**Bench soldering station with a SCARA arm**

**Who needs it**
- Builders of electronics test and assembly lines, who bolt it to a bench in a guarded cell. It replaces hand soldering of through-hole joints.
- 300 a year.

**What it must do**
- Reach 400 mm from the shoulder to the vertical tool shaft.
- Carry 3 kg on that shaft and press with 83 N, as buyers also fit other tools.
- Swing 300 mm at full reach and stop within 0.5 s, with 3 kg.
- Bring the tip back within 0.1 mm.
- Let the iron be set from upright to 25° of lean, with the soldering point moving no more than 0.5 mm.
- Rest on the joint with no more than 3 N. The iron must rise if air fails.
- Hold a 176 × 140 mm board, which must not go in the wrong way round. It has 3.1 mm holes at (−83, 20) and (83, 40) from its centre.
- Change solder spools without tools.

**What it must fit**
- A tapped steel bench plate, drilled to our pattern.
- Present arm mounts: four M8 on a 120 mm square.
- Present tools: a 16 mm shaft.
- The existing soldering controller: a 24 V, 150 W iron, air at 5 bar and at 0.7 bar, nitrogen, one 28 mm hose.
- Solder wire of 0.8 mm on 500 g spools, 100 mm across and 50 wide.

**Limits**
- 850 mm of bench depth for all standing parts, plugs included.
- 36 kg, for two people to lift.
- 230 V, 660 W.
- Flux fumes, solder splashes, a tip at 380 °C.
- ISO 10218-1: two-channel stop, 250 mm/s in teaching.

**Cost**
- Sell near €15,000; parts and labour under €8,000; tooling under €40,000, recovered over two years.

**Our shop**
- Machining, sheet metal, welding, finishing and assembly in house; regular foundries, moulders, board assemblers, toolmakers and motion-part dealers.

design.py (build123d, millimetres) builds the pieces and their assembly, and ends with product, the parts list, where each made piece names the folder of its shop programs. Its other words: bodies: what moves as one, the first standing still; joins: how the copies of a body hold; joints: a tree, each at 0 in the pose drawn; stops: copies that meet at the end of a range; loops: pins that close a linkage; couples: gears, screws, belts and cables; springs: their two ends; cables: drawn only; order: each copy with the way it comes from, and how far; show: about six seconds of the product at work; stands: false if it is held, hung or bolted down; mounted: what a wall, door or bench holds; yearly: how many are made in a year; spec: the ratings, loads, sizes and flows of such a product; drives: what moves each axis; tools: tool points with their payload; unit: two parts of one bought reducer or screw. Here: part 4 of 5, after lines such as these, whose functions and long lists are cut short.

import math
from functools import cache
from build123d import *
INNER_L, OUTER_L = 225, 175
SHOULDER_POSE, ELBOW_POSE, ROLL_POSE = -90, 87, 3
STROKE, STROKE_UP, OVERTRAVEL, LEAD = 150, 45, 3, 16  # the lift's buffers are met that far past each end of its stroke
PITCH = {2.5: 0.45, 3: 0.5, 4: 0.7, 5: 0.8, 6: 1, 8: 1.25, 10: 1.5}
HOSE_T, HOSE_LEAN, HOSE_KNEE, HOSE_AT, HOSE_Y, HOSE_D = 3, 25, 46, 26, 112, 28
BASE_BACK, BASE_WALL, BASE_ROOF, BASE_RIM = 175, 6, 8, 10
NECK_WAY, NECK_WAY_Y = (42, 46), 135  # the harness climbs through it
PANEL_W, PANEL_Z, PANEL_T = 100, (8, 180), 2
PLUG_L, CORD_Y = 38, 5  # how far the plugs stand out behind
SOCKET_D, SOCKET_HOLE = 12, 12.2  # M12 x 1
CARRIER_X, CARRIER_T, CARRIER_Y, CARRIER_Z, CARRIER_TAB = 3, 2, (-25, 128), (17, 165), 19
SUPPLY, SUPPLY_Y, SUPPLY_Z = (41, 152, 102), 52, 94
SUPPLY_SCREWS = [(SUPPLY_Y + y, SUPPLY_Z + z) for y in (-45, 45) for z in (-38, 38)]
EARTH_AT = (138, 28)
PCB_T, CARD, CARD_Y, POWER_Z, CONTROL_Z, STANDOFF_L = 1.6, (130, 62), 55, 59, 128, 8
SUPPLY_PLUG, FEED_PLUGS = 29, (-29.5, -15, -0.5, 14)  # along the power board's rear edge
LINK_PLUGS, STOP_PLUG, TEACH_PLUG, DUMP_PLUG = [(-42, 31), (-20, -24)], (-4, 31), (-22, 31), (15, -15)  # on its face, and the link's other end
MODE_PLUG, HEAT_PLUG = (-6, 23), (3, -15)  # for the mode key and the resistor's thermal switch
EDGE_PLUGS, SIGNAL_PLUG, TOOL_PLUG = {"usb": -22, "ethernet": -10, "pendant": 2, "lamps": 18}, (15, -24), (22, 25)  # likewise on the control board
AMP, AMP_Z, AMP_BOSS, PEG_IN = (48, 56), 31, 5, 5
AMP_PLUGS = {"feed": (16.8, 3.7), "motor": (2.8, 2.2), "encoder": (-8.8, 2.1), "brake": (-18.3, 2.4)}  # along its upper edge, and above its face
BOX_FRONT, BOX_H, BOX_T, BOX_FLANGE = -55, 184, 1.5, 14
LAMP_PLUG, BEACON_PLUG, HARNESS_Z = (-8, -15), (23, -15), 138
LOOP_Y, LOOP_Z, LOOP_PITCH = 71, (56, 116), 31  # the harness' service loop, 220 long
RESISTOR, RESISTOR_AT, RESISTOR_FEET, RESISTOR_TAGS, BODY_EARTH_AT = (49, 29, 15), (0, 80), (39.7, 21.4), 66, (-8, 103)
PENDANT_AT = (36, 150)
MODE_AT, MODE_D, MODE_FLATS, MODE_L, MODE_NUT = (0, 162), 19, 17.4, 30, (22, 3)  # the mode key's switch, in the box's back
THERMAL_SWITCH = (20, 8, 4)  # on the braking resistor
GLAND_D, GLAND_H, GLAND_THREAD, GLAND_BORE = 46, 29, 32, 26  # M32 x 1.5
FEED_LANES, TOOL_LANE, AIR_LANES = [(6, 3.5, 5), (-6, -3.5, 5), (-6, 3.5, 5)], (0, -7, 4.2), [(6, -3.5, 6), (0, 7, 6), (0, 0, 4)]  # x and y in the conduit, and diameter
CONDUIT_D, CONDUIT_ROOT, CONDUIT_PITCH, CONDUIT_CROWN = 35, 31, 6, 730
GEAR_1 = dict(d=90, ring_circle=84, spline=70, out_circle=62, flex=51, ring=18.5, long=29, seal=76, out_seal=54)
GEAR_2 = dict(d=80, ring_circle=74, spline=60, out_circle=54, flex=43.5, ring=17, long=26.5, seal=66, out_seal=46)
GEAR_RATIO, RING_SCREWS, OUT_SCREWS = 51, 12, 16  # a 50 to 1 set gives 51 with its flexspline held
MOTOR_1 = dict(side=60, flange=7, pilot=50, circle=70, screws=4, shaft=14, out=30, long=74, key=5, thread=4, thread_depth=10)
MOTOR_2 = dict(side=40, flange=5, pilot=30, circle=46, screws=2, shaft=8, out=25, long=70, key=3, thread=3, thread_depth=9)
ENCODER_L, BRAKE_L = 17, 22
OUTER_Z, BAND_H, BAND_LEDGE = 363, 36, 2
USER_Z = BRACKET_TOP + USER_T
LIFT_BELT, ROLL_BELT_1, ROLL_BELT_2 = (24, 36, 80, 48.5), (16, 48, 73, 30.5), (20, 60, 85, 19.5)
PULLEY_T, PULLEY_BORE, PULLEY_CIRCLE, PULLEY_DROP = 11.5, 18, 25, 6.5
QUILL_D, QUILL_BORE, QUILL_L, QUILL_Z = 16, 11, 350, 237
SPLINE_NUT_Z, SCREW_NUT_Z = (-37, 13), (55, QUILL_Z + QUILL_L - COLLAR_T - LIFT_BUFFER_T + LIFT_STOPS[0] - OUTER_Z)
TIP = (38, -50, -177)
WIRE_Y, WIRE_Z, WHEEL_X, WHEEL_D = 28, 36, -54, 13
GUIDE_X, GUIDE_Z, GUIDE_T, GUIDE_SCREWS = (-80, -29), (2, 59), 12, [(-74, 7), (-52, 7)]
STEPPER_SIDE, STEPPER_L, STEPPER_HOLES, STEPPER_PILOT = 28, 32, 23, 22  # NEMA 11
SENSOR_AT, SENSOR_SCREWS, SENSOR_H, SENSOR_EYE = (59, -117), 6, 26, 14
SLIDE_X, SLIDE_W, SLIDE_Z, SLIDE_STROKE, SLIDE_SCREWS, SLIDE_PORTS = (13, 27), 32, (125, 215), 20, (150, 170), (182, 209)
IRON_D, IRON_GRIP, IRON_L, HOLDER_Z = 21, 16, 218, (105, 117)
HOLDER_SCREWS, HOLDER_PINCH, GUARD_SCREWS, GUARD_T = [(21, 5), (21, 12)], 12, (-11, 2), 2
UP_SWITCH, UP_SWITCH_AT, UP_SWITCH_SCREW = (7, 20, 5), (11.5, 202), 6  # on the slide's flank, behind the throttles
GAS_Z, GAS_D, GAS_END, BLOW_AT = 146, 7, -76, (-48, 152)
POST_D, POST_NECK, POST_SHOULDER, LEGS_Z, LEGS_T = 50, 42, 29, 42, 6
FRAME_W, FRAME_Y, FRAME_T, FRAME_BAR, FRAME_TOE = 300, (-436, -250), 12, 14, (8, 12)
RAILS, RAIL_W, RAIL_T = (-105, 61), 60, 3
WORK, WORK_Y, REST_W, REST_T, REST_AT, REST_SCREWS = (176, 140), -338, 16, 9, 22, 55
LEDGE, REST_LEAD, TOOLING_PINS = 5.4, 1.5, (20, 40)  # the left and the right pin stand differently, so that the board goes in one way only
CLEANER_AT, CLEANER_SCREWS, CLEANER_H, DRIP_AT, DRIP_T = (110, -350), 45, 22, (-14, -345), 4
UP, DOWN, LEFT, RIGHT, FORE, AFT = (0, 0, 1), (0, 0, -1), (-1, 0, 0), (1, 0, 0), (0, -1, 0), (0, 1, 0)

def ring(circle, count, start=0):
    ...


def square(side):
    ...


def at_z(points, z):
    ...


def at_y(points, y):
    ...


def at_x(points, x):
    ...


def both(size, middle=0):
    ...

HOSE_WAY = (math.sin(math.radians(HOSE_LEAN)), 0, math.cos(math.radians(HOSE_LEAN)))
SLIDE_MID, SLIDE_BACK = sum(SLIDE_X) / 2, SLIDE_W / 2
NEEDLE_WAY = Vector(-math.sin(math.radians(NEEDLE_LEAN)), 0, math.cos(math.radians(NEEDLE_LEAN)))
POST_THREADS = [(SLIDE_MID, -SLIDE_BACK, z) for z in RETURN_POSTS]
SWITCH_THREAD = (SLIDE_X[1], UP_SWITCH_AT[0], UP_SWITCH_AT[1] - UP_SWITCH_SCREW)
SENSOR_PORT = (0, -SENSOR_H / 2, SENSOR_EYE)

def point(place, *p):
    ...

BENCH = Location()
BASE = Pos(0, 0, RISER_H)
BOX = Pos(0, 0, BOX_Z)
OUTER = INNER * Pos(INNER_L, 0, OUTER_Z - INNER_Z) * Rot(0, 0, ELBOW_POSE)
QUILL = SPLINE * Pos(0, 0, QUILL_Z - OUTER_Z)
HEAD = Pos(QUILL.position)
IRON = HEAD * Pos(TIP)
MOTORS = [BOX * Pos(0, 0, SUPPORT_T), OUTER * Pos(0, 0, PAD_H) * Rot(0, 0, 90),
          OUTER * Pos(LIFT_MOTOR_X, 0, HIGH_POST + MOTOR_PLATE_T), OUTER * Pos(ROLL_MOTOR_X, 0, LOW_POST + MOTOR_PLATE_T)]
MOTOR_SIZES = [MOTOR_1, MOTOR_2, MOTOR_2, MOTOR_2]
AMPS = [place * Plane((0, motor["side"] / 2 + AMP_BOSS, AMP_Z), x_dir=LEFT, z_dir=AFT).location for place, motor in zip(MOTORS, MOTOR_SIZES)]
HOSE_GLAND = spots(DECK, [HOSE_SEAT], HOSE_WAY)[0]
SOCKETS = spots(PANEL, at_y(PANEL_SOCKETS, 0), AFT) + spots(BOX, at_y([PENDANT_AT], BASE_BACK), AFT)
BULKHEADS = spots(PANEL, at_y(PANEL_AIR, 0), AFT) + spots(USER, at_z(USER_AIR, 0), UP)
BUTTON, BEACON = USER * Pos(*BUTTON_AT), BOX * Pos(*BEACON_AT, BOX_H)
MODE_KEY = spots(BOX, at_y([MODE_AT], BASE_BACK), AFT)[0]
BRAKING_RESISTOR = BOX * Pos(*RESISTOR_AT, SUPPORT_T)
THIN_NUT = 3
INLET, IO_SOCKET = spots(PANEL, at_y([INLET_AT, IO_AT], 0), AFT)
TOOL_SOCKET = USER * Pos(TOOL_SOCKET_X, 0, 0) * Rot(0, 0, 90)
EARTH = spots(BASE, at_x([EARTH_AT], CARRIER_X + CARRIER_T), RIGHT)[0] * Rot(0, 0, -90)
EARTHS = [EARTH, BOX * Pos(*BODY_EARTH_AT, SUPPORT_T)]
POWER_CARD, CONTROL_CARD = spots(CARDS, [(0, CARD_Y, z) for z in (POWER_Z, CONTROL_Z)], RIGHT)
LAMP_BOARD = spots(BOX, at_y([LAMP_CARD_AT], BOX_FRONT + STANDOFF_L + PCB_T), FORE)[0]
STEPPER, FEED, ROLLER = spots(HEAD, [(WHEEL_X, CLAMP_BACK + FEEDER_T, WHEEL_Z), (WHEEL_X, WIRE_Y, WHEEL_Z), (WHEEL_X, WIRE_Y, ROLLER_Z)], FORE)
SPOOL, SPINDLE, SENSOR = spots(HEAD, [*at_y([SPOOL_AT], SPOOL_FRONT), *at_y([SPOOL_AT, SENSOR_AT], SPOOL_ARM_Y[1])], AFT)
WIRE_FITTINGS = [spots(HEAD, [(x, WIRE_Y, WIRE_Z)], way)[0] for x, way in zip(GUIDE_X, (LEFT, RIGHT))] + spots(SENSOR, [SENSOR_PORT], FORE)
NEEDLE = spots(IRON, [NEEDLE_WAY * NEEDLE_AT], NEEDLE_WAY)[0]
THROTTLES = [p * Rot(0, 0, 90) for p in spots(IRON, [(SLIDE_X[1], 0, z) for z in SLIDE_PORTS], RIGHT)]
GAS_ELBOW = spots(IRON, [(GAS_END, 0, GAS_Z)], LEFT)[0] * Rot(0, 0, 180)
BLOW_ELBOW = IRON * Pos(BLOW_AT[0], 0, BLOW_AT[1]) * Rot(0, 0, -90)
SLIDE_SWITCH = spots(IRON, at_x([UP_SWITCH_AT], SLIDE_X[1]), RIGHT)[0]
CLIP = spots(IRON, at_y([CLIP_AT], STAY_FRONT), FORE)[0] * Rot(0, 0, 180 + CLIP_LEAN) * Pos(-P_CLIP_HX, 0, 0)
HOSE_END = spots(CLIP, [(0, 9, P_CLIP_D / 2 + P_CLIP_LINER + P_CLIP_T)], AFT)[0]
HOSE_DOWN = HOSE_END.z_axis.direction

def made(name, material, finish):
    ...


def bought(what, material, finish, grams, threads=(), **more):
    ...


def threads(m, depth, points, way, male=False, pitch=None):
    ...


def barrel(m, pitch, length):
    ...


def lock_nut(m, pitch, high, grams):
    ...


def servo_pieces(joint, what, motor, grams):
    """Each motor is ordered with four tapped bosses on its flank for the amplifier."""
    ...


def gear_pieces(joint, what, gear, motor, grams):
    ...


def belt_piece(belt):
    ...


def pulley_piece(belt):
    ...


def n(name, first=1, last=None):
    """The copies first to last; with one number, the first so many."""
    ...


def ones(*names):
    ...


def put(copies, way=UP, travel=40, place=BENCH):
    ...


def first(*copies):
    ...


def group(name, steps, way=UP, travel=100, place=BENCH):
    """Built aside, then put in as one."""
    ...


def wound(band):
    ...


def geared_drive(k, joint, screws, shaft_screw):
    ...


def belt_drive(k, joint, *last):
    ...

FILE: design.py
def hinge(name, on, moves, place, axis=UP, **more):
    return {"name": name, "type": "hinge", "on": on, "moves": moves, "at": list(place.position), "axis": list(axis), **more}


def on(body, place, *points):
    return [(body, point(place, *p[:3]), *p[3:]) for p in points]


def wire(d, finish, corners):
    """A cable in straight runs, with bends of 3.3 diameters or of the radius that a corner names."""
    ways = [(b[1] - a[1]).normalized() for a, b in zip(corners, corners[1:])]
    through = [(*corners[0][:2], ways[0])]
    for (body, p, *radius), a, b in zip(corners[1:], ways, ways[1:]):
        back = (radius[0] if radius else 3.3 * d) * math.tan(math.radians(a.get_angle(b)) / 2)
        through += [(body, q, way) for q, way in ((p - a * back, a), (p + b * back, b)) if (q - through[-1][1]).length > 0.5]
    through.append((*corners[-1][:2], ways[-1]))
    return {"d": d, "finish": finish, "through": [[body, list(p), list(way)] for body, p, way in through]}


def hose(d, finish, points, start, end):
    """A cable that hangs in one sweep through its points."""
    ways = [Vector(start), *((b[1] - p[1]).normalized() + (p[1] - a[1]).normalized() for a, p, b in zip(points, points[1:], points[2:])), Vector(end)]
    return {"d": d, "finish": finish, "through": [[body, list(p), list(way.normalized())] for (body, p), way in zip(points, ways)]}


def up_the_neck(x, y):
    """Through the neck's way, x and y off its middle, and over the top of the service loop, whose slack lets the electronics be drawn out with all plugged in."""
    return on("base", BOX, (x, NECK_WAY_Y + y, -32), (x, NECK_WAY_Y + y, LOOP_Z[1] + y), (x, LOOP_Y - y, LOOP_Z[1] + y))


def round_the_loop(x, y, high):
    """Up the neck, once round, and up again to that height in the box."""
    return up_the_neck(x, y) + on("base", BOX, (x, LOOP_Y - y, LOOP_Z[0] - y), *((x + LOOP_PITCH, NECK_WAY_Y + y, z) for z in (LOOP_Z[0] - y, high)))


def over_the_arch(x, y, low):
    """From the neck through the conduit, x and y off its middle, and down into the hood as far as low."""
    r = INNER_L / 2 + x
    return [*round_the_loop(x - 8, y, HARNESS_Z + y), *on("base", BOX, (x, y, HARNESS_Z + y), (x, y, BOX_H)),
            *on("conduit", BENCH, (x, y, CONDUIT_CROWN + x, r), (-INNER_L - x, y, CONDUIT_CROWN + x, r)), *on("outer arm", Pos(-INNER_L - x, y, OUTER_Z), (0, 0, USER_Z), (0, 0, low))]


def plug(k, name, above=0):
    """The mouth of one of an amplifier's sockets, or a point above it."""
    return on("outer arm" if k else "base", AMPS[k], (AMP_PLUGS[name][0], AMP[1] / 2 + above, PCB_T + AMP_PLUGS[name][1]))


def motor_lead(k, name, d, finish, high):
    """From the motor's flank, that high above its flange, down into the amplifier."""
    start = on("outer arm" if k else "base", MOTORS[k], (min(-AMP_PLUGS[name][0], 11), MOTOR_SIZES[k]["side"] / 2, high))
    return wire(d, finish, [*start, (*plug(k, name, high - AMP_Z - AMP[1] / 2)[0], 8.6), *plug(k, name)])


def rear_edge(card, y, high, *out, deep=0):
    """From a socket on a board's rear edge, whose plug sits that deep in it, straight back."""
    return on("base", card, *((CARD[0] / 2 + x, y, PCB_T + high) for x in (-deep, *out)))


def on_face(card, at, *high):
    return on("base", card, *((*at, PCB_T + z) for z in high))


def behind(body, place, *depths):
    return on(body, place, *((0, 0, -z) for z in depths))


def from_the_hose(x, y):
    return on("slide", HOSE_END, (x, y, -4))


WHITE, ALU, BLACK_ALU, ZINC = "#e4e7ea paint", "aluminium", "#1b1b1d anodised aluminium", "zinc steel"
A356, AL6061, AL5052, S235, DC01 = "aluminium A356", "aluminium 6061-T6", "aluminium 5052-H32", "mild steel S235", "steel DC01"
SS303, SS304, C45, CASE_STEEL, POM, ABS = "stainless steel 303", "stainless steel 304", "steel C45", "case-hardening steel 16MnCr5", "acetal (POM)", "ABS"
QUILL_SET = "ball screw spline 16 x 16, hollow 11, 350 long, with two rotary nuts"
SLIDE_SET, IRON_SET = "low-friction twin-rod air cylinder, bore 8, stroke 20, double acting, with magnet", "robot soldering iron 24 V 150 W with thermocouple, thermal fuse and nitrogen sleeve"
LIFT_SERVO = "AC servomotor 48 V 100 W, 0.32 N m, flange 40, battery-less multi-turn absolute encoder, 48 V spring brake"
SWIVEL_SET, NEEDLE_SET, ROLLER_SET = "swivel conduit gland M32 with clip", "solder feed needle with holder", "rubber pinch roller 13 on a ball bearing"
LAMP_SET, CLIP_SET = "LED pilot lamp 12 mm, 24 V 0.5 W, amber", "P-clip 28 mm, band 15 wide, rubber-lined steel, M6"
RESISTOR_SET = "wirewound resistor in an aluminium housing, 4.7 ohm 50 W, with a thermal switch that opens at 120 C"
FEED_MOTOR, SPOOL_SET, CLEANER_SET = "stepper motor NEMA 11, 28 x 32, 0.06 N m", "spool of solder wire 0.8, 500 g", "tip cleaner with sponge and brass wool"

SCREWS = {
    "ISO4762 M2.5x20": ["Feed motor screw"], "ISO4762 M3x8": ["Resistor screw"], "ISO4762 M3x12": ["Collar screw", "Elbow wave generator screw"], "ISO4762 M3x16": ["Pulley screw", "Holder screw", "Guide screw"],
    "ISO4762 M3x25": ["Gear screw", "Output screw"], "ISO4762 M4x10": ["Elbow motor screw", "Belt motor screw", "Bracket screw", "Spool link screw"],
    "ISO4762 M4x12": ["Wave generator screw", "Shoulder motor screw", "Plate screw", "Idler foot screw", "Nut flange screw", "Needle link screw", "Feeder screw"],
    "ISO4762 M4x16": ["Nut plate screw"], "ISO4762 M4x25": ["Holder clamp screw"], "ISO4762 M5x12": ["Hose bracket screw", "Rail screw"],
    "ISO4762 M5x20": ["Head clamp screw"], "ISO4017 M6x12": ["Arc bolt"], "ISO4762 M6x25": ["Neck bolt", "Frame bolt"], "ISO4762 M8x12": ["Stop bolt"],
    "ISO4762 M8x16": ["Buffer screw"], "ISO4762 M8x35": ["Base bolt"], "ISO4026 M4x8": ["Head set screw"], "ISO2338 3x8": ["Tooling pin"], "ISO2338 6x16": ["Base dowel"],
    "ISO7380 M3x6": ["Signal socket screw", "Tool socket screw", "Supply screw", "Board screw", "Box frame screw", "Cover screw", "Arm cover screw", "Amplifier screw", "Idler end screw", "Strut screw"],
    "ISO7380 M3x8": ["Inlet screw", "Hood screw", "Roller screw", "Switch screw"], "ISO7380 M4x6": ["Carrier screw", "User plate screw"], "ISO4762 M4x6": ["Tray screw"], "ISO7380 M4x8": ["Panel screw", "Earth screw", "Stay screw"], "ISO7380 M6x12": ["Clip screw"],
    "ISO7380 M8x16": ["Leg screw"], "ISO10642 M3x6": ["Guard screw"], "ISO10642 M3x10": ["Slide screw", "Rest screw", "Spindle screw", "Sensor screw"], "ISO10642 M4x12": ["Arc screw"], "ISO10642 M4x14": ["Runner screw"], "ISO10642 M4x16": ["Lid screw"],
    "ISO10642 M8x20": ["Foot screw"], "ISO4026 M3x4": ["Feed wheel screw"], "ISO4026 M4x5": ["Pulley set screw", "Needle set screw"], "ISO4026 M6x5": ["Spring screw"],
    "ISO7089 M4": ["Plate washer", "Idler washer", "Nut plate washer"], "ISO7089 M6": ["Frame washer"], "ISO4032 M3": ["Socket nut"], "ISO4032 M6": ["Frame nut", "Clip nut"],
    "CLINCH M3": ["Cover nut", "Hood nut", "Strut nut"], "CLINCH M4": ["Carrier nut", "User plate nut"], "ISO2338 5x20": ["Neck dowel"], "STANDOFF M3x8": ["Standoff"],
    "BEARING 696": ["Idler bearing inner ring", "Idler bearing outer ring"]}

PIECES = {
    **made("Riser sole", S235, WHITE), **made("Riser tube", S235, "#c4c7cf paint"), **made("Riser deck", S235, WHITE), **made("Hose bracket", DC01, WHITE),
    **made("Pedestal", A356, WHITE), **made("Pedestal lid", AL6061, ALU), **made("Connector panel", DC01, ZINC), **made("Carrier", DC01, ZINC), **made("Carrier runner", POM, "black plastic"),
    **made("Shoulder support", A356, ALU), **made("Box frame", DC01, WHITE), **made("Box cover", DC01, WHITE),
    **made("Power board", "FR4", "green"), **made("Control board", "FR4", "green"), **made("Amplifier board", "FR4", "green"), **made("Lamp board", "FR4", "green"),
    **made("Inner arm", A356, WHITE), **made("Inner arm cover", AL5052, WHITE), **made("Chassis", A356, WHITE), **made("Hood", ABS, "#eef0f2 plastic"),
    **made("Motor plate", S235, ZINC), **made("Nut plate", AL6061, ALU), **made("Spline pulley", AL6061, ALU), **made("Screw pulley", AL6061, ALU), **made("Idler pulley", AL6061, ALU),
    **made("Idler axle", CASE_STEEL, "bright steel"), **made("Stop collar", SS303, "stainless steel"), **made("Cable bracket", DC01, ZINC), **made("Bracket strut", DC01, ZINC), **made("User plate", DC01, ZINC),
    **made("Head clamp", AL6061, ALU), **made("Arc plate", AL6061, "#4d453f anodised aluminium"), **made("Slide carrier", AL6061, ALU), **made("Iron holder", AL6061, ALU),
    **made("Spatter guard", C45, "black paint"), **made("Needle block", AL6061, ALU), **made("Needle link", AL6061, ALU), **made("Needle clamp", AL6061, BLACK_ALU),
    **made("Feeder plate", AL6061, "#8c8d90 anodised aluminium"), **made("Wire guide", AL6061, ALU), **made("Pinch lever", AL6061, ALU), **made("Pinch spring", SS304, "stainless steel"),
    **made("Spool link", AL6061, ALU), **made("Spool arm", AL5052, BLACK_ALU), **made("Spool spindle", AL6061, ALU), **made("Hose stay", DC01, "black paint"), **made("Return spring", "spring steel", "blackened steel"),
    **made("Foot flange", SS304, "stainless steel"), **made("Foot post", SS303, "stainless steel"), **made("Leg frame", AL6061, BLACK_ALU),
    **made("Fixture frame", AL6061, ALU), **made("Board rail", AL6061, "#f2f4f5 anodised aluminium"), **made("Board rest", POM, "#0c6b2c plastic"),
    **made("Tray", AL5052, BLACK_ALU), **made("Drip plate", SS304, "#6f7478 stainless steel"),
    **{name: {"bought": size} for size, names in SCREWS.items() for name in names},
    **servo_pieces("Shoulder", "AC servomotor 48 V 200 W, 0.64 N m, flange 60, battery-less multi-turn absolute encoder", MOTOR_1, 900),
    **servo_pieces("Elbow", "AC servomotor 48 V 100 W, 0.32 N m, flange 40, battery-less multi-turn absolute encoder, keyed shaft", MOTOR_2, 470),
    **servo_pieces("Lift", LIFT_SERVO, MOTOR_2, 470), "Lift brake": bought(LIFT_SERVO, "steel", "zinc steel", 200),
    **servo_pieces("Roll", "AC servomotor 48 V 100 W, 0.32 N m, flange 40, battery-less multi-turn absolute encoder, shaft with flat", MOTOR_2, 470),
    **gear_pieces("Shoulder", "strain wave reducer, hat type 20, 50 to 1, 25 N m, with crossed roller bearing", GEAR_1, MOTOR_1, 810),
    **gear_pieces("Elbow", "strain wave reducer, hat type 17, 50 to 1, 16 N m, with crossed roller bearing", GEAR_2, MOTOR_2, 570),
    "Grease plug": bought("screw plug M10 with a seal bonded under its collar", "steel", ZINC, 7, barrel(10, PITCH[10], 8)),
    "Quill": bought(QUILL_SET, "bearing steel", "bright steel", 270),
    "Spline nut": bought(QUILL_SET, "bearing steel", "bright steel", 190, threads(3, 7, at_z(ring(PULLEY_CIRCLE, 6), SPLINE_NUT_Z[1]), DOWN)),
    "Screw nut": bought(QUILL_SET, "bearing steel", "bright steel", 230, threads(3, 7, at_z(ring(PULLEY_CIRCLE, 6), SCREW_NUT_Z[0]), UP)),
    "Spline nut housing": bought(QUILL_SET, "bearing steel", "grey steel", 200), "Screw nut housing": bought(QUILL_SET, "bearing steel", "grey steel", 160),
    "Idler needle bearing": bought("drawn cup needle bearing HK0810, 8 x 12 x 10", "bearing steel", "bright steel", 3),
    "Idler end washer": bought("hardened washer 3.2 x 8 x 1", "spring steel", "blackened steel", 0.3),
    "Lift belt": belt_piece(LIFT_BELT), "Roll motor belt": belt_piece(ROLL_BELT_1), "Roll output belt": belt_piece(ROLL_BELT_2),
    "Lift motor pulley": pulley_piece(LIFT_BELT), "Roll motor pulley": pulley_piece(ROLL_BELT_1),
    "Bench bolt": bought("cap screw M8 x 25, grade 8.8", "steel", "blackened steel", 14),
    "Conduit": bought("corrugated polyamide conduit 35", "PA6", "black plastic", 70), "Conduit tie": bought("cable tie 4.8 x 200, nylon, 220 N", "PA66", "black plastic", 1.45, flexible=True),
    "Conduit gland": bought(SWIVEL_SET, "PA6", "black plastic", 18, barrel(GLAND_THREAD, 1.5, 8)), "Conduit swivel": bought(SWIVEL_SET, "PA6", "black plastic", 18),
    "Harness grommet": bought("slit sealing insert for M32, seven lines", "rubber NBR", "black rubber", 5),
    "Gland nut": lock_nut(GLAND_THREAD, 1.5, 5, 14), "Hose gland nut": lock_nut(25, 1.5, 5, 11), "Panel nut": lock_nut(SOCKET_D, 1, THIN_NUT, 1.4),
    "Hose gland": bought("conduit gland M25 for hose 28", "PA6", "#d8d8d4 plastic", 16, barrel(25, 1.5, 8)),
    "Power supply": bought("enclosed power supply 100 to 240 V, 48 V 600 W, 12.5 A, with fan", "aluminium", ALU, 850, threads(3, 6, at_x(SUPPLY_SCREWS, CARRIER_X), LEFT)),
    "Mains inlet": bought("IEC appliance inlet C14, 250 V 10 A, with fuse", "PA6 V0", "black plastic", 22), "Earth tag": bought("ring terminal M4, 2.5 mm2", "copper", "tin", 1),
    "Earth washer": bought("toothed lock washer DIN 6797 A 4.3", "spring steel", ZINC, 0.2),
    "Mains plug": bought("IEC connector C13, 250 V 10 A, moulded on its cord with a strain relief", "PVC", "black plastic", 25),
    "Signal plug": bought("D-sub plug, 37 poles, in a hood with cable clamp", "ABS", "grey plastic", 35),
    **{name: bought(f"M12 plug, 12 poles, {what}", "PA6", "black plastic", 14, threads(SOCKET_D, 7, [(0, 0, 4)], UP, pitch=1))
       for name, what in (("Stop plug", "moulded on its cable"), ("Pendant plug", "with bridges for the two stop loops only, in place of the pendant"))},
    "Signal socket": bought("D-sub socket, 37 poles, 24 V inputs and outputs", "steel", ZINC, 18), "Tool socket": bought("D-sub socket, 15 poles, 24 V tool signals", "steel", ZINC, 7),
    **{f"{name} socket": bought(f"M12 panel socket, {what}", "brass", "nickel", 14, barrel(SOCKET_D, 1, 9))
       for name, what in (("Ethernet", "D-coded, Ethernet"), ("USB", "5 poles, USB"))},
    **{f"{name} socket": bought(f"M12 panel socket, 12 poles, {what}", "brass", "nickel", 14, barrel(SOCKET_D, 1, 9) + threads(SOCKET_D, 8, [(0, 0, 11)], DOWN, True, 1))
       for name, what in (("Stop", "two-channel stop and guard circuit, reset button and a free contact"), ("Pendant", "teach pendant with its stop and enabling loops"))},
    **{name: bought(f"push-in bulkhead union M12, {tube} mm tube, 10 bar", "brass", "#77787a nickel", 14, barrel(SOCKET_D, 1, 12)) for name, tube in (("Air bulkhead", 6), ("Small air bulkhead", 4))},
    "Dust cap": bought("push-on dust cap for a 13 mm fitting", "rubber NBR", "#38343a rubber", 2),
    "Braking resistor": bought(RESISTOR_SET, "aluminium", "#c8a23c anodised aluminium", 32), "Resistor thermal switch": bought(RESISTOR_SET, "steel", "nickel", 3),
    "Mode key switch": bought("key switch 19 mm, auto - off - teach, four changeover poles, 24 V 1 A", "zinc", "nickel", 40, barrel(MODE_D, 1, 12)), "Mode key nut": lock_nut(MODE_D, 1, MODE_NUT[1], 3.5),
    "Shoulder buffer": bought("polyurethane buffer 24 x 13, 90 Shore A, with a steel bush for an M8 cap screw", "polyurethane rubber", "black rubber", 8),
    "Elbow buffer": bought("polyurethane buffer ring 22 x 12.7 x 8, 90 Shore A", "polyurethane rubber", "black rubber", 2.5),
    "Lift buffer": bought("polyurethane buffer ring 28 x 15.7 x 3, 90 Shore A", "polyurethane rubber", "black rubber", 1.5),
    "Clip band": bought(CLIP_SET, ZINC, "blackened steel", 15.9), "Clip liner": bought(CLIP_SET, "rubber", "black rubber", 3.8, flexible=True),
    "Purge inlet": bought("push-in swivel elbow M6, 6 mm tube", "brass", "#7a7264 nickel", 12, barrel(6, 1, 3.5)),
    "Brake button": bought("panel push button 12 mm, momentary, 48 V 1 A", "brass", "nickel", 8, barrel(SOCKET_D, 1, 12)),
    "Power lamp": bought(LAMP_SET, "brass", "nickel", 8, barrel(SOCKET_D, 1, 12)), "Power lamp lens": bought(LAMP_SET, "PC", "#f0a818 plastic", 1),
    "Light pipe": bought("press-fit light pipe 3 x 6, with crush ribs", "PC", "#6d7378 plastic", 0.1),
    "Air slide body": bought(SLIDE_SET, "aluminium", "#a39d98 anodised aluminium", 85, threads(3, 5.5, [(SLIDE_MID, SLIDE_BACK, z) for z in SLIDE_SCREWS], FORE) + threads(5, 4.5, [(SLIDE_X[1], 0, z) for z in SLIDE_PORTS], LEFT)
                             + threads(3, 5, POST_THREADS[1:], AFT) + threads(3, 4.5, [SWITCH_THREAD], LEFT)),
    "Air slide rods": bought(SLIDE_SET, "stainless steel", "bright steel", 45, threads(3, 6, at_z(HOLDER_SCREWS, HOLDER_Z[1]), UP) + threads(3, 5, POST_THREADS[:1], AFT)),
    "Spring post": bought("post for an extension spring, M3 x 4, 10 long, with hexagon and cross hole", "steel", "blackened steel", 1, barrel(3, 0.5, 4)),
    "Iron up switch": bought("magnetic cylinder switch, 24 V, PNP, on a three-core cable", "PBT-GF30", "black plastic", 2),
    "Throttle": bought("one-way flow control elbow M5, 4 mm tube", "brass", "nickel", 9, barrel(5, 0.8, 3.5)),
    "Gas elbow": bought("push-in swivel elbow M5, 4 mm tube", "brass", "#2438a8 plastic", 6, barrel(5, 0.8, 3.5)),
    "Blow elbow": bought("push-in swivel elbow M5 with a check valve, 4 mm tube", "brass", "brass", 7, barrel(5, 0.8, 3.5)),
    "Wire fitting": bought("push-in fitting M5, 4 mm tube, straight", "brass", "nickel", 4, barrel(5, 0.8, 3.5)),
    "Iron": bought(IRON_SET, "stainless steel", "stainless steel", 150, threads(5, 5, [(GAS_END, 0, GAS_Z)], RIGHT) + threads(5, 5, at_y([BLOW_AT], 0), DOWN)),
    "Iron heater": bought(IRON_SET, "stainless steel", "#5a3214 metal", 12), "Iron tip": bought(IRON_SET, "iron-plated copper", "#3c3a36 metal", 9),
    "Needle holder": bought(NEEDLE_SET, "aluminium", BLACK_ALU, 6), "Needle": bought(NEEDLE_SET, "stainless steel", "stainless steel", 2),
    "Feed motor": bought(FEED_MOTOR, "steel", "black paint", 104, threads(2.5, 4.5, at_z(square(STEPPER_HOLES), 0), DOWN)), "Feed motor shaft": bought(FEED_MOTOR, "steel", "bright steel", 5.5),
    "Feed wheel": bought("rubber-faced feed wheel 13, bore 5", "aluminium", "dark grey plastic", 4, threads(3, 3.5, [(2.5, 0, 6.5)], RIGHT)),
    "Pinch roller": bought(ROLLER_SET, "steel", "dark grey plastic", 2), "Pinch roller hub": bought(ROLLER_SET, "steel", "bright steel", 1),
    "Lever pivot": bought("shoulder screw 4 x 8.6, M3", "steel", "blackened steel", 2, barrel(3, 0.5, 4)),
    "Spool": bought(SPOOL_SET, "PS", "black plastic", 70), "Solder wire": bought(SPOOL_SET, "tin alloy", "#8a7c70 metal", 500),
    "Spool washer": bought("mudguard washer 5.3 x 25", "steel", "blackened steel", 5), "Spool felt": bought("self-adhesive felt ring 16.5 x 24 x 2.5", "felt", "grey felt", 0.2),
    "Spool knob": bought("knurled thumb screw M5 x 10, with collar, head 20 x 11.5", SS303, "stainless steel", 15, barrel(5, 0.8, 10)),
    "Wire sensor": bought("ring sensor for solder wire, 24 V, with an M5 tube port", "PBT-GF30", "black plastic", 20, threads(3, 7, [(0, y, 0) for y in both(2 * SENSOR_SCREWS)], UP) + threads(5, 5, [SENSOR_PORT], AFT)),
    "Tip cleaner": bought(CLEANER_SET, "aluminium", "black paint", 170, threads(4, 7, [(0, y, 0) for y in both(2 * CLEANER_SCREWS)], UP)),
    "Cleaner sponge": bought(CLEANER_SET, "foam", "#2c3560 foam", 3),
    "Work board": bought("circuit board to be soldered, 176 x 140", "FR4", "#0a7a38 plastic", 85, prop=True),
}

USER_AIR_PARTS = n("Air bulkhead", 3, 4) + ["Small air bulkhead-2"]
USER_PARTS = ones("User plate", "Tool socket", "Brake button") + n("Tool socket screw", 2) + USER_AIR_PARTS + n("Panel nut", 9, 12) + n("Socket nut", 5, 6) + ["Conduit gland-2", "Gland nut-2", "Harness grommet-2"]
BODIES = {
    "base": ones("Riser sole", "Pedestal"),
    "shoulder rotor": ones("Shoulder rotor", "Shoulder wave generator", "Wave generator screw"),
    "inner arm": ones("Inner arm", "Inner arm cover", "Elbow buffer", *(f"{joint} {part}" for joint in ("Shoulder", "Elbow") for part in ("bearing inner ring", "circular spline", "output seal")))
    + n("Output screw", 2 * OUT_SCREWS) + n("Arm cover screw", 6) + n("Grease plug", 2) + n("Stop bolt", 2),
    "conduit": ["Conduit-1", "Conduit tie-1", *n("Conduit swivel", 2)],

    "outer arm": ones("Chassis", "Hood", "Elbow flexspline", "Elbow bearing outer ring", "Elbow flange seal", "Elbow motor seal", "Lift brake", "Lift belt", "Roll motor belt", "Roll output belt", "Idler axle",
                      "Idler end screw", "Spline nut housing", "Screw nut housing", "Nut plate", "Cable bracket", "Bracket strut", *(f"{joint} {part}" for joint in ("Elbow", "Lift", "Roll") for part in ("motor", "encoder")))
    + n("Gear screw", RING_SCREWS + 1, 2 * RING_SCREWS) + n("Stop bolt", 3, 4) + n("Elbow motor screw", 2) + n("Belt motor screw", 4) + n("Motor plate", 2) + n("Plate washer", 8) + n("Plate screw", 8)
    + n("Amplifier board", 2, 4) + n("Amplifier screw", 5, 16) + ones("Idler bearing inner ring", "Idler end washer") + n("Idler washer", 2) + n("Idler foot screw", 2) + n("Nut flange screw", 12)
    + n("Nut plate washer", 4) + n("Nut plate screw", 4) + n("Bracket screw", 4) + n("Strut screw", 2) + n("Strut nut", 2) + n("User plate screw", 4) + n("User plate nut", 4) + n("Hood screw", 2) + n("Hood nut", 2) + n("Dust cap", 3) + USER_PARTS,
    "elbow rotor": ["Elbow rotor-1", "Elbow wave generator-1", "Elbow wave generator screw-1"],
    "lift rotor": ones("Lift rotor", "Lift motor pulley", "Pulley set screw"),
    "screw nut": ones("Screw nut", "Screw pulley") + n("Pulley screw", 7, 12),
    "roll rotor": ["Roll rotor-1", "Roll motor pulley-1", "Pulley set screw-2"],
    "idler": ones("Idler pulley", "Idler bearing outer ring", "Idler needle bearing"),
    "spline nut": ones("Spline nut", "Spline pulley") + n("Pulley screw", 6),
    "quill": ones("Quill", "Head clamp", "Head clamp screw", "Arc plate", "Feeder plate", "Feed motor", "Wire guide", "Lever pivot", "Pinch spring", "Spring screw", "Spool link", "Spool arm",
                  "Spool spindle", "Spool washer", "Spool felt", "Spool knob", "Wire sensor", "Head set screw")
    + [c for name in ("Stop collar", "Lift buffer", "Collar screw", "Arc screw", "Feeder screw", "Guide screw", "Spindle screw", "Sensor screw") for c in n(name, 2)] + n("Wire fitting", 3) + n("Feed motor screw", 4) + n("Spool link screw", 4),
    "slide": ones("Slide carrier", "Air slide body", "Return spring", "Iron up switch", "Switch screw", "Hose stay", "Clip band", "Clip liner", "Clip screw", "Clip nut")
    + n("Arc bolt", 2) + n("Slide screw", 2) + n("Throttle", 2) + n("Stay screw", 2) + ["Spring post-2"],
    "iron": ones("Air slide rods", "Iron holder", "Holder clamp screw", "Iron", "Iron heater", "Iron tip", "Spatter guard", "Needle block", "Needle link", "Needle clamp", "Needle holder", "Needle", "Gas elbow", "Blow elbow", "Spring post")
    + [c for name in ("Holder screw", "Guard screw", "Needle link screw", "Needle set screw") for c in n(name, 2)],
    "feed wheel": ones("Feed motor shaft", "Feed wheel", "Feed wheel screw"),
    "pinch lever": ones("Pinch lever", "Pinch roller hub", "Roller screw"),
    "pinch roller": ["Pinch roller-1"],
    "spool": ones("Spool", "Solder wire"),
}

# Every screw on arm and head, set screws too, goes in with medium thread locker, except those of covers, boards and hand settings.
# The screw nut never leaves the quill, which enters the spline nut by its open tracks. The quill is run through its stroke with the nut plate loose, and that is tightened before the lift belt.
# The harness is laid with the box open and plugged into the electronics while they stand behind the pedestal; as they go in, its slack is drawn up into the box.
# The spool is changed by hand: knob and washer come off, and it slides off backward.
ORDER = [
    first("Riser sole-1"), put("Riser tube-1"), put("Riser deck-1"), put(n("Bench bolt", 4)),
    *group("hose bracket", [first("Hose bracket-1"), put("Hose gland-1", HOSE_WAY, 20), put("Hose gland nut-1", DOWN, 15, HOSE_GLAND)], AFT, 120), put(n("Hose bracket screw", 2), DOWN, 15),
    put(n("Base dowel", 2), UP, 15),
    *group("pedestal", [first("Pedestal-1"), *({"put": [f"Carrier runner-{k}"], "path": [[0, 0, rise], [0, BASE_BACK, 0]]} for k, rise in ((1, 15), (2, -15))),
                        put(n("Runner screw", 2), DOWN, 20), put(n("Runner screw", 3, 4), UP, 20)], UP, 40),
    put(n("Base bolt", 4)), put("Pedestal lid-1", UP, 70), put(n("Lid screw", 4) + n("Shoulder buffer", 2), UP, 20), put(n("Buffer screw", 2), UP, 25), put("Purge inlet-1", LEFT, 10), put(n("Neck dowel", 2), UP, 20),
    *group("arm", [
        first("Inner arm-1"), put("Stop bolt-2", UP, 15), put("Elbow buffer-1", UP, 10),
        *group("shoulder", [first("Shoulder support-1"), *geared_drive(0, "Shoulder", n("Shoulder motor screw", 4), "Wave generator screw-1"), put([*ones("Braking resistor", "Resistor thermal switch"), "Earth tag-2"], UP, 20),
                            put([*n("Resistor screw", 2), "Earth washer-2"], UP, 20), put("Earth screw-2", UP, 20)], UP, 40),
        *group("outer arm", [
            first("Chassis-1"), put(n("Stop bolt", 3, 4), DOWN, 15), *geared_drive(1, "Elbow", n("Elbow motor screw", 2), "Elbow wave generator screw-1"),
            put(ones("Spline nut housing", "Spline nut"), UP, 110), put(n("Nut flange screw", 6), UP, 80), put("Spline pulley-1", UP, 60), put(n("Pulley screw", 6), UP, 60),
            *group("idler", [first("Idler pulley-1"), put("Idler needle bearing-1", UP, 30), put(ones("Idler bearing inner ring", "Idler bearing outer ring"), UP, 15), put("Idler axle-1", DOWN, 35),
                             put("Idler end washer-1", UP, 5), put("Idler end screw-1", UP, 12)], UP, 70),
            put(n("Idler washer", 2), DOWN, 5), put(n("Idler foot screw", 2), DOWN, 15), wound("Roll output belt-1"),
            *belt_drive(2, "Roll"), wound("Roll motor belt-1"), *belt_drive(1, "Lift", wound("Lift belt-1")),
            *group("quill", [first(*ones("Quill", "Screw nut housing", "Screw nut")), put("Nut plate-1", UP, 170), put(n("Nut flange screw", 7, 12), DOWN, 20), put("Screw pulley-1", DOWN, 190),
                             put(n("Pulley screw", 7, 12), DOWN, 20)], UP, 250),
            put(n("Nut plate washer", 4), UP, 60), put(n("Nut plate screw", 4), UP, 60), put(n("Plate washer", 8), UP, 130), put(n("Plate screw", 8), UP, 130),
            put("Lift buffer-1", DOWN, 45), put("Lift buffer-2", UP, 20), put("Stop collar-1", DOWN, 45), put("Stop collar-2", UP, 20), put(n("Collar screw", 2), FORE, 25, QUILL),
            *group("bracket", [first("Cable bracket-1"), put(n("User plate nut", 4) + n("Hood nut", 2), DOWN, 5),
                               *group("strut", [first("Bracket strut-1"), put(n("Strut nut", 2), FORE, 5, OUTER)], DOWN, 20), put(n("Strut screw", 2), AFT, 10, OUTER)], UP, 140), put(n("Bracket screw", 4), UP, 150)], UP, 40),
        put(n("Output screw", 2 * OUT_SCREWS) + n("Grease plug", 2), DOWN, 40), put("Inner arm cover-1", DOWN, 10), put(n("Arm cover screw", 6) + ["Stop bolt-1"], DOWN, 15)], UP, 60),
    put(n("Neck bolt", 4), UP, 60),
    *group("box", [first("Box frame-1"), put(n("Cover nut", 4), RIGHT, 5), put(n("Cover nut", 5, 8), LEFT, 5), put(n("Standoff", 9, 10) + n("Light pipe", 6), FORE, 12), put("Lamp board-1", AFT, 20), put(n("Board screw", 9, 10), AFT, 10),
                   put(ones("Conduit gland", "Conduit swivel"), UP, 15), put(ones("Gland nut", "Harness grommet"), DOWN, 15), put(ones("Power lamp", "Power lamp lens"), UP, 20), put("Panel nut-8", DOWN, 15),
                   put(ones("Pendant socket", "Mode key switch"), AFT, 35), put(["Panel nut-7", "Mode key nut-1"], FORE, 35)], UP, 200),
    put(n("Box frame screw", 2), AFT, 10),
    *group("user plate", [first("User plate-1"), put(["Conduit gland-2", "Conduit swivel-2"], UP, 15), put(ones("Tool socket", "Brake button") + USER_AIR_PARTS, UP, 25),
                          put(n("Tool socket screw", 2), UP, 10), put(["Gland nut-2", "Harness grommet-2", *n("Panel nut", 9, 12), *n("Socket nut", 5, 6)], DOWN, 20)], UP, 30),
    put(n("User plate screw", 4), UP, 30), put("Hood-1", UP, 200), put(n("Hood screw", 2) + n("Dust cap", 3), UP, 12), put("Conduit-1", UP, 30), wound("Conduit tie-1"),
    *group("electronics", [
        first("Carrier-1"), put(n("Standoff", 8) + ["Carrier nut-3"], LEFT, 12), put(n("Carrier nut", 2), FORE, 5), put("Power supply-1", LEFT, 20), put(n("Supply screw", 4), RIGHT, 15), put(["Power board-1", "Control board-1"], RIGHT, 30),
        put(n("Board screw", 8), RIGHT, 12), put("Earth tag-1", RIGHT, 25), put("Earth washer-1", RIGHT, 25), put("Earth screw-1", RIGHT, 25),
        *group("panel", [first("Connector panel-1"), put(ones("Mains inlet", "Signal socket", "Stop socket", "Ethernet socket", "USB socket", "Small air bulkhead") + n("Air bulkhead", 2), AFT, 30),
                         put(n("Inlet screw", 2) + n("Signal socket screw", 2), AFT, 10), put(n("Panel nut", 6) + n("Socket nut", 4), FORE, 30)], AFT, 40),
        put(n("Carrier screw", 2), AFT, 10)], AFT, 210),
    put(n("Panel screw", 6), AFT, 12),
    put("Box cover-1", LEFT, 10), put(n("Cover screw", 6), LEFT, 10), put("Box cover-2", RIGHT, 10), put(n("Cover screw", 7, 12), RIGHT, 10),
    *group("head", [
        first("Head clamp-1"), put("Head clamp screw-1", AFT, 40),
        *group("feeder", [
            first("Feeder plate-1"), put(ones("Feed motor", "Feed motor shaft"), AFT, 25), put("Feed wheel-1", FORE, 20), put("Feed wheel screw-1", RIGHT, 8),
            *group("lever", [first("Pinch lever-1"), put(ones("Pinch roller hub", "Pinch roller"), FORE, 10), put("Roller screw-1", FORE, 12)], FORE, 20), put("Lever pivot-1", FORE, 20),
            put("Wire guide-1", FORE, 35), put(n("Feed motor screw", 4) + n("Guide screw", 2), FORE, 25), put("Pinch spring-1", DOWN, 20), put("Spring screw-1", DOWN, 10),
            put("Wire fitting-1", LEFT, 8), put("Wire fitting-2", RIGHT, 8), put("Spool link-1", FORE, 10), put("Spool arm-1", FORE, 10), put(n("Spool link screw", 4), FORE, 15),
            put(ones("Spool spindle", "Wire sensor"), AFT, 10), put(n("Spindle screw", 2) + n("Sensor screw", 2), FORE, 15), put("Wire fitting-3", UP, 8), put(ones("Spool", "Solder wire"), AFT, 55),
            *group("spool washer", [first("Spool washer-1"), put("Spool felt-1", FORE, 5)], AFT, 12), put("Spool knob-1", AFT, 20)], AFT, 80),
        put(n("Feeder screw", 2), AFT, 15),
        *group("iron", [
            first("Air slide body-1", "Air slide rods-1"), put("Slide carrier-1", AFT, 10), put(n("Slide screw", 2), AFT, 12), put("Iron up switch-1", RIGHT, 10), put("Switch screw-1", RIGHT, 10),
            put(n("Throttle", 2), RIGHT, 8), put(n("Spring post", 2), FORE, 8), put("Return spring-1", FORE, 15), put("Iron holder-1", DOWN, 10),
            put(n("Holder screw", 2), DOWN, 20), put(ones("Iron", "Iron heater", "Iron tip"), UP, 125), put("Holder clamp screw-1", FORE, 30), put("Spatter guard-1", AFT, 5), put(n("Guard screw", 2), AFT, 8),
            put("Needle block-1", LEFT, 50), put("Needle set screw-1", UP, 10), put("Gas elbow-1", LEFT, 8), put("Blow elbow-1", UP, 8), put("Needle link-1", AFT, 5), put("Needle clamp-1", FORE, 10), put(n("Needle link screw", 2), AFT, 15),
            put(ones("Needle holder", "Needle"), UP, 100, NEEDLE), put("Needle set screw-2", LEFT, 10, NEEDLE), put("Arc plate-1", AFT, 10), put(n("Arc bolt", 2), AFT, 14)], FORE, 30),
        put(n("Arc screw", 2), FORE, 15), put("Hose stay-1", FORE, 10), put(n("Stay screw", 2), FORE, 10), put(ones("Clip band", "Clip liner"), FORE, 10), put("Clip nut-1", RIGHT, 15, CLIP), put("Clip screw-1", AFT, 15)], DOWN, 25),
    put("Head set screw-1", LEFT, 10),
    *[step for k in range(1, 5) for step in group(f"foot {k}", [first(f"Foot flange-{k}"), put(f"Foot post-{k}"), put(f"Foot screw-{k}", DOWN, 25)], UP, 5)],
    put("Leg frame-1", FORE, 380), put(n("Leg screw", 4), UP, 20),
    *group("fixture", [first("Fixture frame-1"), put("Tray-1", DOWN, 10), put(ones("Drip plate"), UP, 20), put(ones("Tip cleaner", "Cleaner sponge"), UP, 20), put(n("Tray screw", 8), DOWN, 10),
                       put(n("Board rail", 2), UP, 15), put(n("Rail screw", 4), UP, 15), put(n("Board rest", 2), UP, 10), put(n("Rest screw", 4) + n("Tooling pin", 2), UP, 12)], UP, 15),
    put(n("Frame bolt", 4), UP, 30), put(n("Frame washer", 4), DOWN, 10), put(n("Frame nut", 4), DOWN, 10), put("Work board-1", UP, 15), put(ones("Mains plug", "Signal plug", "Stop plug", "Pendant plug"), AFT, 30),
]

BLACK, BLUE, DARK_BLUE, RED, GREY, ORANGE, YELLOW, EARTH_GREEN = "black rubber", "#1a6fd8 plastic", "#1c24a8 plastic", "#c0281e plastic", "grey plastic", "#e07818 plastic", "yellow plastic", "#8fb830 plastic"
INLET_Y, SUPPLY_END = BASE_BACK + PANEL_T - 24, SUPPLY_Y + SUPPLY[1] / 2
TOOL_HOSE = [*on("base", HOSE_GLAND, (0, 0, 10)), *on("base", BENCH, (118, 110, 222), (175, 90, 296), (165, 55, 399), (93, -10, 522)),
             *on("inner arm", BENCH, (3, -75, 618), (-81, -135, 658), (-162, -190, 656)), *on("outer arm", BENCH, (-251, -245, 616), (-299, -278, 550), (-293, -290, 466)),
             *on("quill", BENCH, (-249, -292, 381)), *on("slide", HOSE_END, (0, 0, -24), (0, 0, 0))]

# Rails
#   100 to 240 V, 660 VA: fused inlet to the power supply; one earth wire goes to a screw of its own on the carrier, another to one on the shoulder support.
#   48 V, 12.5 A: power supply to power board. Four feeds go on to the amplifiers (5 A rated, 12.5 A peak), each with 2 x 0.75 mm2, two thin cores and a CAN pair (500 kbit/s, 240 ohm at each end of the star):
#     the drive rail, behind a precharged transistor switch, fused at 10 A for each; above 53 V a chopper leads it through a 3 A slow fuse and the braking resistor, which takes 600 W for a moment;
#     the logic rail, 48 V 1 A, always on, for controllers, encoders and the brake;
#     the run line, 48 V through the contacts of both stop relays, for the gate drivers' 12 V and the brake's switch. On a stop it falls at once and the rail's switch opens;
#       the amplifiers brake until a timer on each shuts the drivers off, within 0.2 s.
#   24 V, 2.5 A: step-down on the power board, always on, for relays, control board (3.3 V), outputs and lamps; stop circuit, pendant, signal and tool socket each have a 0.5 A self-resetting fuse.
#   24 V, 7 A for the iron, the feed motor's 1 A phases, air at 5 and 0.7 bar and nitrogen come through the tool hose from the soldering controller, a cabinet of its own, which the stop relays' free contact halts too.
# Loads
#   Shoulder, elbow, lift and roll motor: the bridge of the amplifier on its flank (J2); its encoder on J3 (5 V, RS-485), which keeps its turns without power.
#   Lift brake: J4 of the lift amplifier, a socket that takes no encoder plug; it closes as soon as the run line falls. The brake button switches it straight from the logic rail, so it works during a stop too.
#   Stop button, guard and reset button: stop socket to power board J7; the pendant's stop button and enabling switch: J8. Both stop buttons lie in both channels at all times.
#   Mode key: J10. In auto the channels close through the guard, in teach through the enabling switch; the controller reads the key and the guard, and keeps the tip under 250 mm/s unless the key is on auto.
#   Braking resistor: J9; its thermal switch, on J11, feeds the stop circuit.
#   Lamps and power lamp: control board J5 to the lamp board; the run line switches the power lamp, so it burns only while the motors have power.
#   Pendant, Ethernet, USB, signal and tool sockets: control board J4, J3, J2, J6 and J7.
#   Wire sensor and iron up switch: through the tool hose to the soldering controller, which the signal socket's cable starts and stops; by that cable the arm waits until the iron is up.
#   The power supply's fan runs from the supply itself.
CABLES = [
    *(wire(2.5, finish, on("base", BASE, (x, INLET_Y, 59), (x, INLET_Y - 8, 59), (x - 12, SUPPLY_END + 8, 59), (x - 12, SUPPLY_END, 59))) for x, finish in ((-7, "brown plastic"), (7, BLUE))),
    wire(2.5, EARTH_GREEN, on("base", BASE, (0, INLET_Y, 72), (4, EARTH_AT[0], 72)) + on("base", EARTH, (-24, 0, 2.5), (-16, 0, 2.5))),
    wire(2.5, EARTH_GREEN, on("base", BASE, (-3, INLET_Y, 72), (-3, 141, 72), (-32, 139, 100), (-32, 139, 170)) + up_the_neck(-19, 4) + on("base", EARTHS[1], (-27, 0, 30), (-27, 0, 2.5), (-16, 0, 2.5))),
    *(wire(3, finish, on("base", BASE, (x, SUPPLY_END, POWER_Z + SUPPLY_PLUG + y), (x, SUPPLY_END + 18, POWER_Z + SUPPLY_PLUG + y)) + rear_edge(POWER_CARD, SUPPLY_PLUG + y, 2.7, 26, deep=6)[::-1]) for x, y, finish in ((-28, -2.5, BLACK), (-20, 2.5, RED))),
    wire(4, GREY, on_face(POWER_CARD, LINK_PLUGS[0], 6, 22) + on_face(CONTROL_CARD, LINK_PLUGS[1], 22, 6)),
    wire(4, YELLOW, on_face(POWER_CARD, STOP_PLUG, 6, 22) + on("base", BASE, (35, 136, 94), (-22, 142, 112)) + behind("base", SOCKETS[0], 13)),
    wire(3.5, YELLOW, on_face(POWER_CARD, TEACH_PLUG, 6, 22) + on("base", BASE, (35, 60, 98), (36, 122, 102), (36, 128, 165)) + round_the_loop(12, 0, PENDANT_AT[1]) + behind("base", SOCKETS[3], 13)),
    *(wire(2.2, ORANGE, on_face(POWER_CARD, (DUMP_PLUG[0] + 2 * side, DUMP_PLUG[1]), 9, 22) + on("base", BASE, (35, 112 + 2 * side, 46 - 2 * side), (36, 112 + 2 * side, 160), (10, 125 + 2 * side, 188)) + up_the_neck(-19, 2 * side - 2)
           + on("base", BRAKING_RESISTOR, (-19, -7 - 2 * side, 24), (side * RESISTOR_TAGS / 2, 0, 24, 6.6), (side * RESISTOR_TAGS / 2, 0, 9))) for side in (-1, 1)),
    wire(2.5, YELLOW, on_face(POWER_CARD, HEAT_PLUG, 6, 18) + on("base", BASE, (31, 64, 56), (31, 106, 56), (32, 106, 158), (6, 119, 186)) + up_the_neck(-19, -9)
         + on("base", BRAKING_RESISTOR, *((x, 0, RESISTOR[2] + THERMAL_SWITCH[2] / 2) for x in (-19, -THERMAL_SWITCH[0] / 2)))),
    wire(4.5, YELLOW, on_face(POWER_CARD, MODE_PLUG, 6, 26) + on("base", BASE, (39, 98, 82), (38, 98, 140), (36, 120, 168)) + round_the_loop(12, -7, MODE_AT[1])
         + on("base", BOX, (MODE_AT[0], NECK_WAY_Y - 7, MODE_AT[1])) + behind("base", MODE_KEY, MODE_L)),
    wire(3.5, GREY, rear_edge(CONTROL_CARD, EDGE_PLUGS["usb"], 2.4, 14) + behind("base", SOCKETS[2], 26, 13)),
    wire(3.5, GREY, rear_edge(CONTROL_CARD, EDGE_PLUGS["ethernet"], 2.4, 12) + behind("base", SOCKETS[1], 24, 13)),
    wire(2, GREY, on_face(CONTROL_CARD, SIGNAL_PLUG, 6, 16) + on("base", BASE, (31, 130, 98)) + behind("base", IO_SOCKET, 26, 8)),
    wire(3.5, GREY, rear_edge(CONTROL_CARD, EDGE_PLUGS["pendant"], 2.4, 24) + round_the_loop(12, 7, PENDANT_AT[1] - 3) + behind("base", SOCKETS[3], 13)),
    wire(3.5, GREY, rear_edge(CONTROL_CARD, EDGE_PLUGS["lamps"], 2.4, 14) + round_the_loop(6, 0, 116) + on("base", LAMP_BOARD, (LAMP_PLUG[0], -42, -24), (*LAMP_PLUG, -24, 11), (*LAMP_PLUG, -6))),
    wire(2, BLACK, behind("base", BEACON, 14, 41) + on("base", LAMP_BOARD, (*BEACON_PLUG, -6))),
    wire(5, BLACK, rear_edge(POWER_CARD, FEED_PLUGS[3], 3.7, 17) + on("base", BASE, (29, 130, 105), (29, 128, 150)) + round_the_loop(6, -7, 96) + on("base", BOX, (37, 52, 96)) + plug(0, "feed", 23) + plug(0, "feed")),
    *(wire(d, BLACK, rear_edge(POWER_CARD, FEED_PLUGS[3 - k], 3.7, 17 + 6 * k) + on("base", BASE, (30, 130 + 6 * k, 105), (30, 128 + 6 * k, 150)) + over_the_arch(x, y, low) + plug(k, "feed", above) + plug(k, "feed"))
      for k, (x, y, d), low, above in zip((1, 2, 3), FEED_LANES, (135, 152, 150), (25, 25, 20))),
    wire(TOOL_LANE[2], GREY, on_face(CONTROL_CARD, TOOL_PLUG, 6, 22) + on("base", BASE, (30, 126, 160)) + over_the_arch(*TOOL_LANE[:2], 161) + behind("outer arm", TOOL_SOCKET, USER_Z - 161, 8)),
    *(wire(d, BLUE, behind("base", BULKHEADS[k], 13, 38) + over_the_arch(x, y, low) + behind("outer arm", BULKHEADS[3 + k], USER_Z - low, 13))
      for k, ((x, y, d), low) in enumerate(zip(AIR_LANES, (151, 143, 151)))),
    *(motor_lead(k, "motor", 2.8, ORANGE, 68) for k in range(4)),
    *(motor_lead(k, "encoder", 2.5, GREY, motor["long"] + BRAKE_L * (k == 2) + 9) for k, motor in enumerate(MOTOR_SIZES)),
    motor_lead(2, "brake", 2, RED, MOTOR_2["long"] + 8),
    wire(2, GREY, behind("outer arm", BUTTON, 18, 26) + on("outer arm", OUTER, (70, 34, 159)) + on("outer arm", AMPS[2], (AMP_PLUGS["brake"][0] - 2, AMP[1] / 2 + 20, 7), (AMP_PLUGS["brake"][0] - 2, AMP[1] / 2, 4))),
    hose(HOSE_D, "black plastic", TOOL_HOSE, HOSE_WAY, HOSE_DOWN),
    hose(4, BLUE, [*from_the_hose(-2, -8), *on("slide", IRON, (41, -66, 207), (44, -50, 188)), *on("slide", THROTTLES[0], (0, 12, 7.5))], HOSE_DOWN, AFT),
    hose(4, BLUE, [*from_the_hose(-5, -2), *on("slide", IRON, (39, -52, 217)), *on("slide", THROTTLES[1], (0, 12, 7.5))], HOSE_DOWN, AFT),
    hose(3, GREY, [*from_the_hose(-8, 4), *on("slide", IRON, (36, -46, 226), (33, -8, 227)), *on("slide", SLIDE_SWITCH, (0, UP_SWITCH[1] / 2, UP_SWITCH[2] / 2))], HOSE_DOWN, DOWN),
    # The iron's three lines hang in loops, which take up the slide's stroke
    wire(5, "black silicone rubber", [*from_the_hose(0, -3), *on("slide", IRON, (29, -65, 221), (29, -65, 190), (16, -32, 190)), *on("iron", IRON, (16, -32, 244), (0, 0, 244), (0, 0, IRON_L))]),
    hose(4, DARK_BLUE, [*from_the_hose(6, -5), *on("slide", IRON, (16, -78, 205), (-8, -82, 198)), *on("iron", IRON, (-48, -56, 188), (-78, -14, 181)), *on("iron", GAS_ELBOW, (0, 12, 7.5))], HOSE_DOWN, DOWN),
    hose(4, DARK_BLUE, [*from_the_hose(7, 0), *on("slide", IRON, (18, -66, 205), (2, -70, 180)), *on("iron", IRON, (-8, -50, 158), (-15, -16, 158)), *on("iron", BLOW_ELBOW, (0, 12, 7.5))], HOSE_DOWN, LEFT),
    # The feeder's two have a loop behind the head, which pays out as the iron is leant
    hose(3, BLACK, [*from_the_hose(-3, 7), *on("slide", IRON, (29, -40, 224), (17, 8, 225)), *on("quill", HEAD, (44, 8, 46), (34, 52, 30), (10, 70, 8), (-12, 66, 32)), *on("quill", STEPPER, (STEPPER_SIDE / 2, 0, -24))], HOSE_DOWN, LEFT),
    hose(3, BLACK, [*from_the_hose(2, 7), *on("slide", IRON, (26, -40, 219), (21, 8, 221)), *on("quill", HEAD, (48, 14, 40), (42, 46, 10), (42, 40, -36), (50, -8, -68)), *on("quill", SENSOR, (-2, -SENSOR_H / 2, 4.5))], HOSE_DOWN, DOWN),
    hose(4, BLACK, [*on("quill", HEAD, (GUIDE_X[0] - 10, WIRE_Y, WIRE_Z), (-136, 20, 47), (-176, 0, 9), (-139, -20, -39)), *on("iron", BENCH, (-316, -218, 182)), *on("iron", NEEDLE, (0, 0, 15))], LEFT, -NEEDLE_WAY),
    hose(4, "#e8e8e4 plastic", [*behind("quill", WIRE_FITTINGS[2], -3, -20), *on("quill", HEAD, (54, 4, -20), (30, 26, 26)), *behind("quill", WIRE_FITTINGS[1], -20, -3)], UP, LEFT),  # PTFE, for the wire
    wire(0.8, "tin", on("quill", SPOOL, (36, 25, 12)) + on("quill", SENSOR, (0, SENSOR_H / 2 + 10, SENSOR_EYE, 10), SENSOR_PORT)),
    wire(0.8, "tin", behind("quill", WIRE_FITTINGS[1], -3) + behind("quill", WIRE_FITTINGS[0], -3)),
    hose(4, BLACK, [*behind("base", SOCKETS[0], -PLUG_L), *on("base", BENCH, (-48, 250, 216), (-96, 262, 170), (-103, 260, 136), (-91, 250, 86), (-49, 250, 22), (-30, 290, 2))], AFT, AFT),
    hose(5, BLACK, [*behind("base", IO_SOCKET, -PLUG_L), *on("base", BENCH, (-25, 250, 198), (-72, 272, 148), (-128, 312, 80), (-198, 385, 18), (-262, 420, 2.5), (-350, 430, 2.5))], AFT, LEFT),
    hose(12, BLACK, [*behind("base", HOSE_GLAND, 0), *on("base", BENCH, (48, 125, 45), (55, 250, 6))], -Vector(HOSE_WAY), AFT),
    hose(7, BLACK, [*on("base", INLET, (0, CORD_Y, PLUG_L)), *on("base", BENCH, (28, 256, 178), (62, 262, 144), (49, 262, 84), (33, 270, 26), (27, 312, 3.5))], AFT, AFT),
]


def reach(x, y):
    """Shoulder, elbow and roll that bring the tip over that point, with the head square to the fixture."""
    x, y = x - TIP[0], y - TIP[1]
    elbow = math.acos((x * x + y * y - INNER_L ** 2 - OUTER_L ** 2) / (2 * INNER_L * OUTER_L))
    shoulder = math.atan2(x, -y) - math.atan2(OUTER_L * math.sin(elbow), INNER_L + OUTER_L * math.cos(elbow))
    shoulder, elbow = round(math.degrees(shoulder) - SHOULDER_POSE, 1), round(math.degrees(elbow) - ELBOW_POSE, 1)
    return {"shoulder": shoulder, "elbow": elbow, "roll": round(-shoulder - elbow, 1)}


def solder(k):
    return [{"move": {"iron slide": SLIDE_STROKE}, "seconds": 0.3}, {"move": {"wire feed": 180 * k}, "seconds": 0.4}, {"move": {"iron slide": 0}, "seconds": 0.3}]


TOUCH = LEGS_Z + LEGS_T + FRAME_T + RAIL_T + LEDGE + PCB_T + 0.5 - (QUILL_Z + TIP[2] - SLIDE_STROKE)  # the lift at which the lowered tip meets the board
TRAVEL = STROKE_UP - 3  # the lift at which the head comes and goes
SHOW = [{"move": {"lift": TRAVEL}, "seconds": 0.4}, {"move": reach(-58, WORK_Y - 45), "seconds": 1}, {"move": {"lift": TOUCH}, "seconds": 0.3}, *solder(1),
        {"move": reach(38, WORK_Y + 25), "seconds": 0.6}, *solder(2), {"move": {"lift": TRAVEL}, "seconds": 0.3},
        {"move": {"shoulder": 0, "elbow": 0, "roll": 0}, "seconds": 1.1}, {"move": {"lift": 0}, "seconds": 0.4}]

product = {
    "name": "SCARA soldering station",
    "yearly": 300,
    "pieces": PIECES,
    "bodies": BODIES,
    "joins": [["Riser tube-1", "Riser sole-1", "weld"], ["Riser tube-1", "Riser deck-1", "weld"],  # MIG fillets
              *([c, "Carrier-1", "press"] for c in n("Standoff", 8) + n("Carrier nut", 3)), *([c, "Box frame-1", "press"] for c in n("Standoff", 9, 10) + n("Cover nut", 8) + n("Light pipe", 6)),
              *([c, "Cable bracket-1", "press"] for c in n("User plate nut", 4) + n("Hood nut", 2)), *([c, "Bracket strut-1", "press"] for c in n("Strut nut", 2)),
              *([f"Harness grommet-{k}", f"Conduit gland-{k}", "press"] for k in (1, 2)),
              *([c, "Riser deck-1", "press"] for c in n("Base dowel", 2)), *([f"Tooling pin-{k}", f"Board rest-{k}", "press"] for k in (1, 2)),
              *([cap, c, "press"] for cap, c in zip(n("Dust cap", 3), USER_AIR_PARTS)), ["Elbow buffer-1", "Stop bolt-2", "press"], ["Spool felt-1", "Spool washer-1", "glue"],
              *([c, "Pedestal-1", "press"] for c in n("Neck dowel", 2)), *([c, "Quill-1", "press"] for c in n("Lift buffer", 2)),
              *([c, "Idler pulley-1", "press"] for c in ones("Idler bearing outer ring", "Idler needle bearing")),  # with retaining compound too
              *(["Conduit-1", c, "clamp"] for c in n("Conduit swivel", 2)), ["Conduit tie-1", "Conduit-1", "tie"], *([c, "Quill-1", "clamp"] for c in n("Stop collar", 2) + ["Head clamp-1"]), ["Iron holder-1", "Iron-1", "clamp"],
              ["Mains plug-1", "Mains inlet-1", "press"], ["Signal plug-1", "Signal socket-1", "press"],  # pushed on by hand, and held by their contacts' springs and two jack screws
              *(["Work board-1", c, "rests"] for c in n("Board rest", 2))],
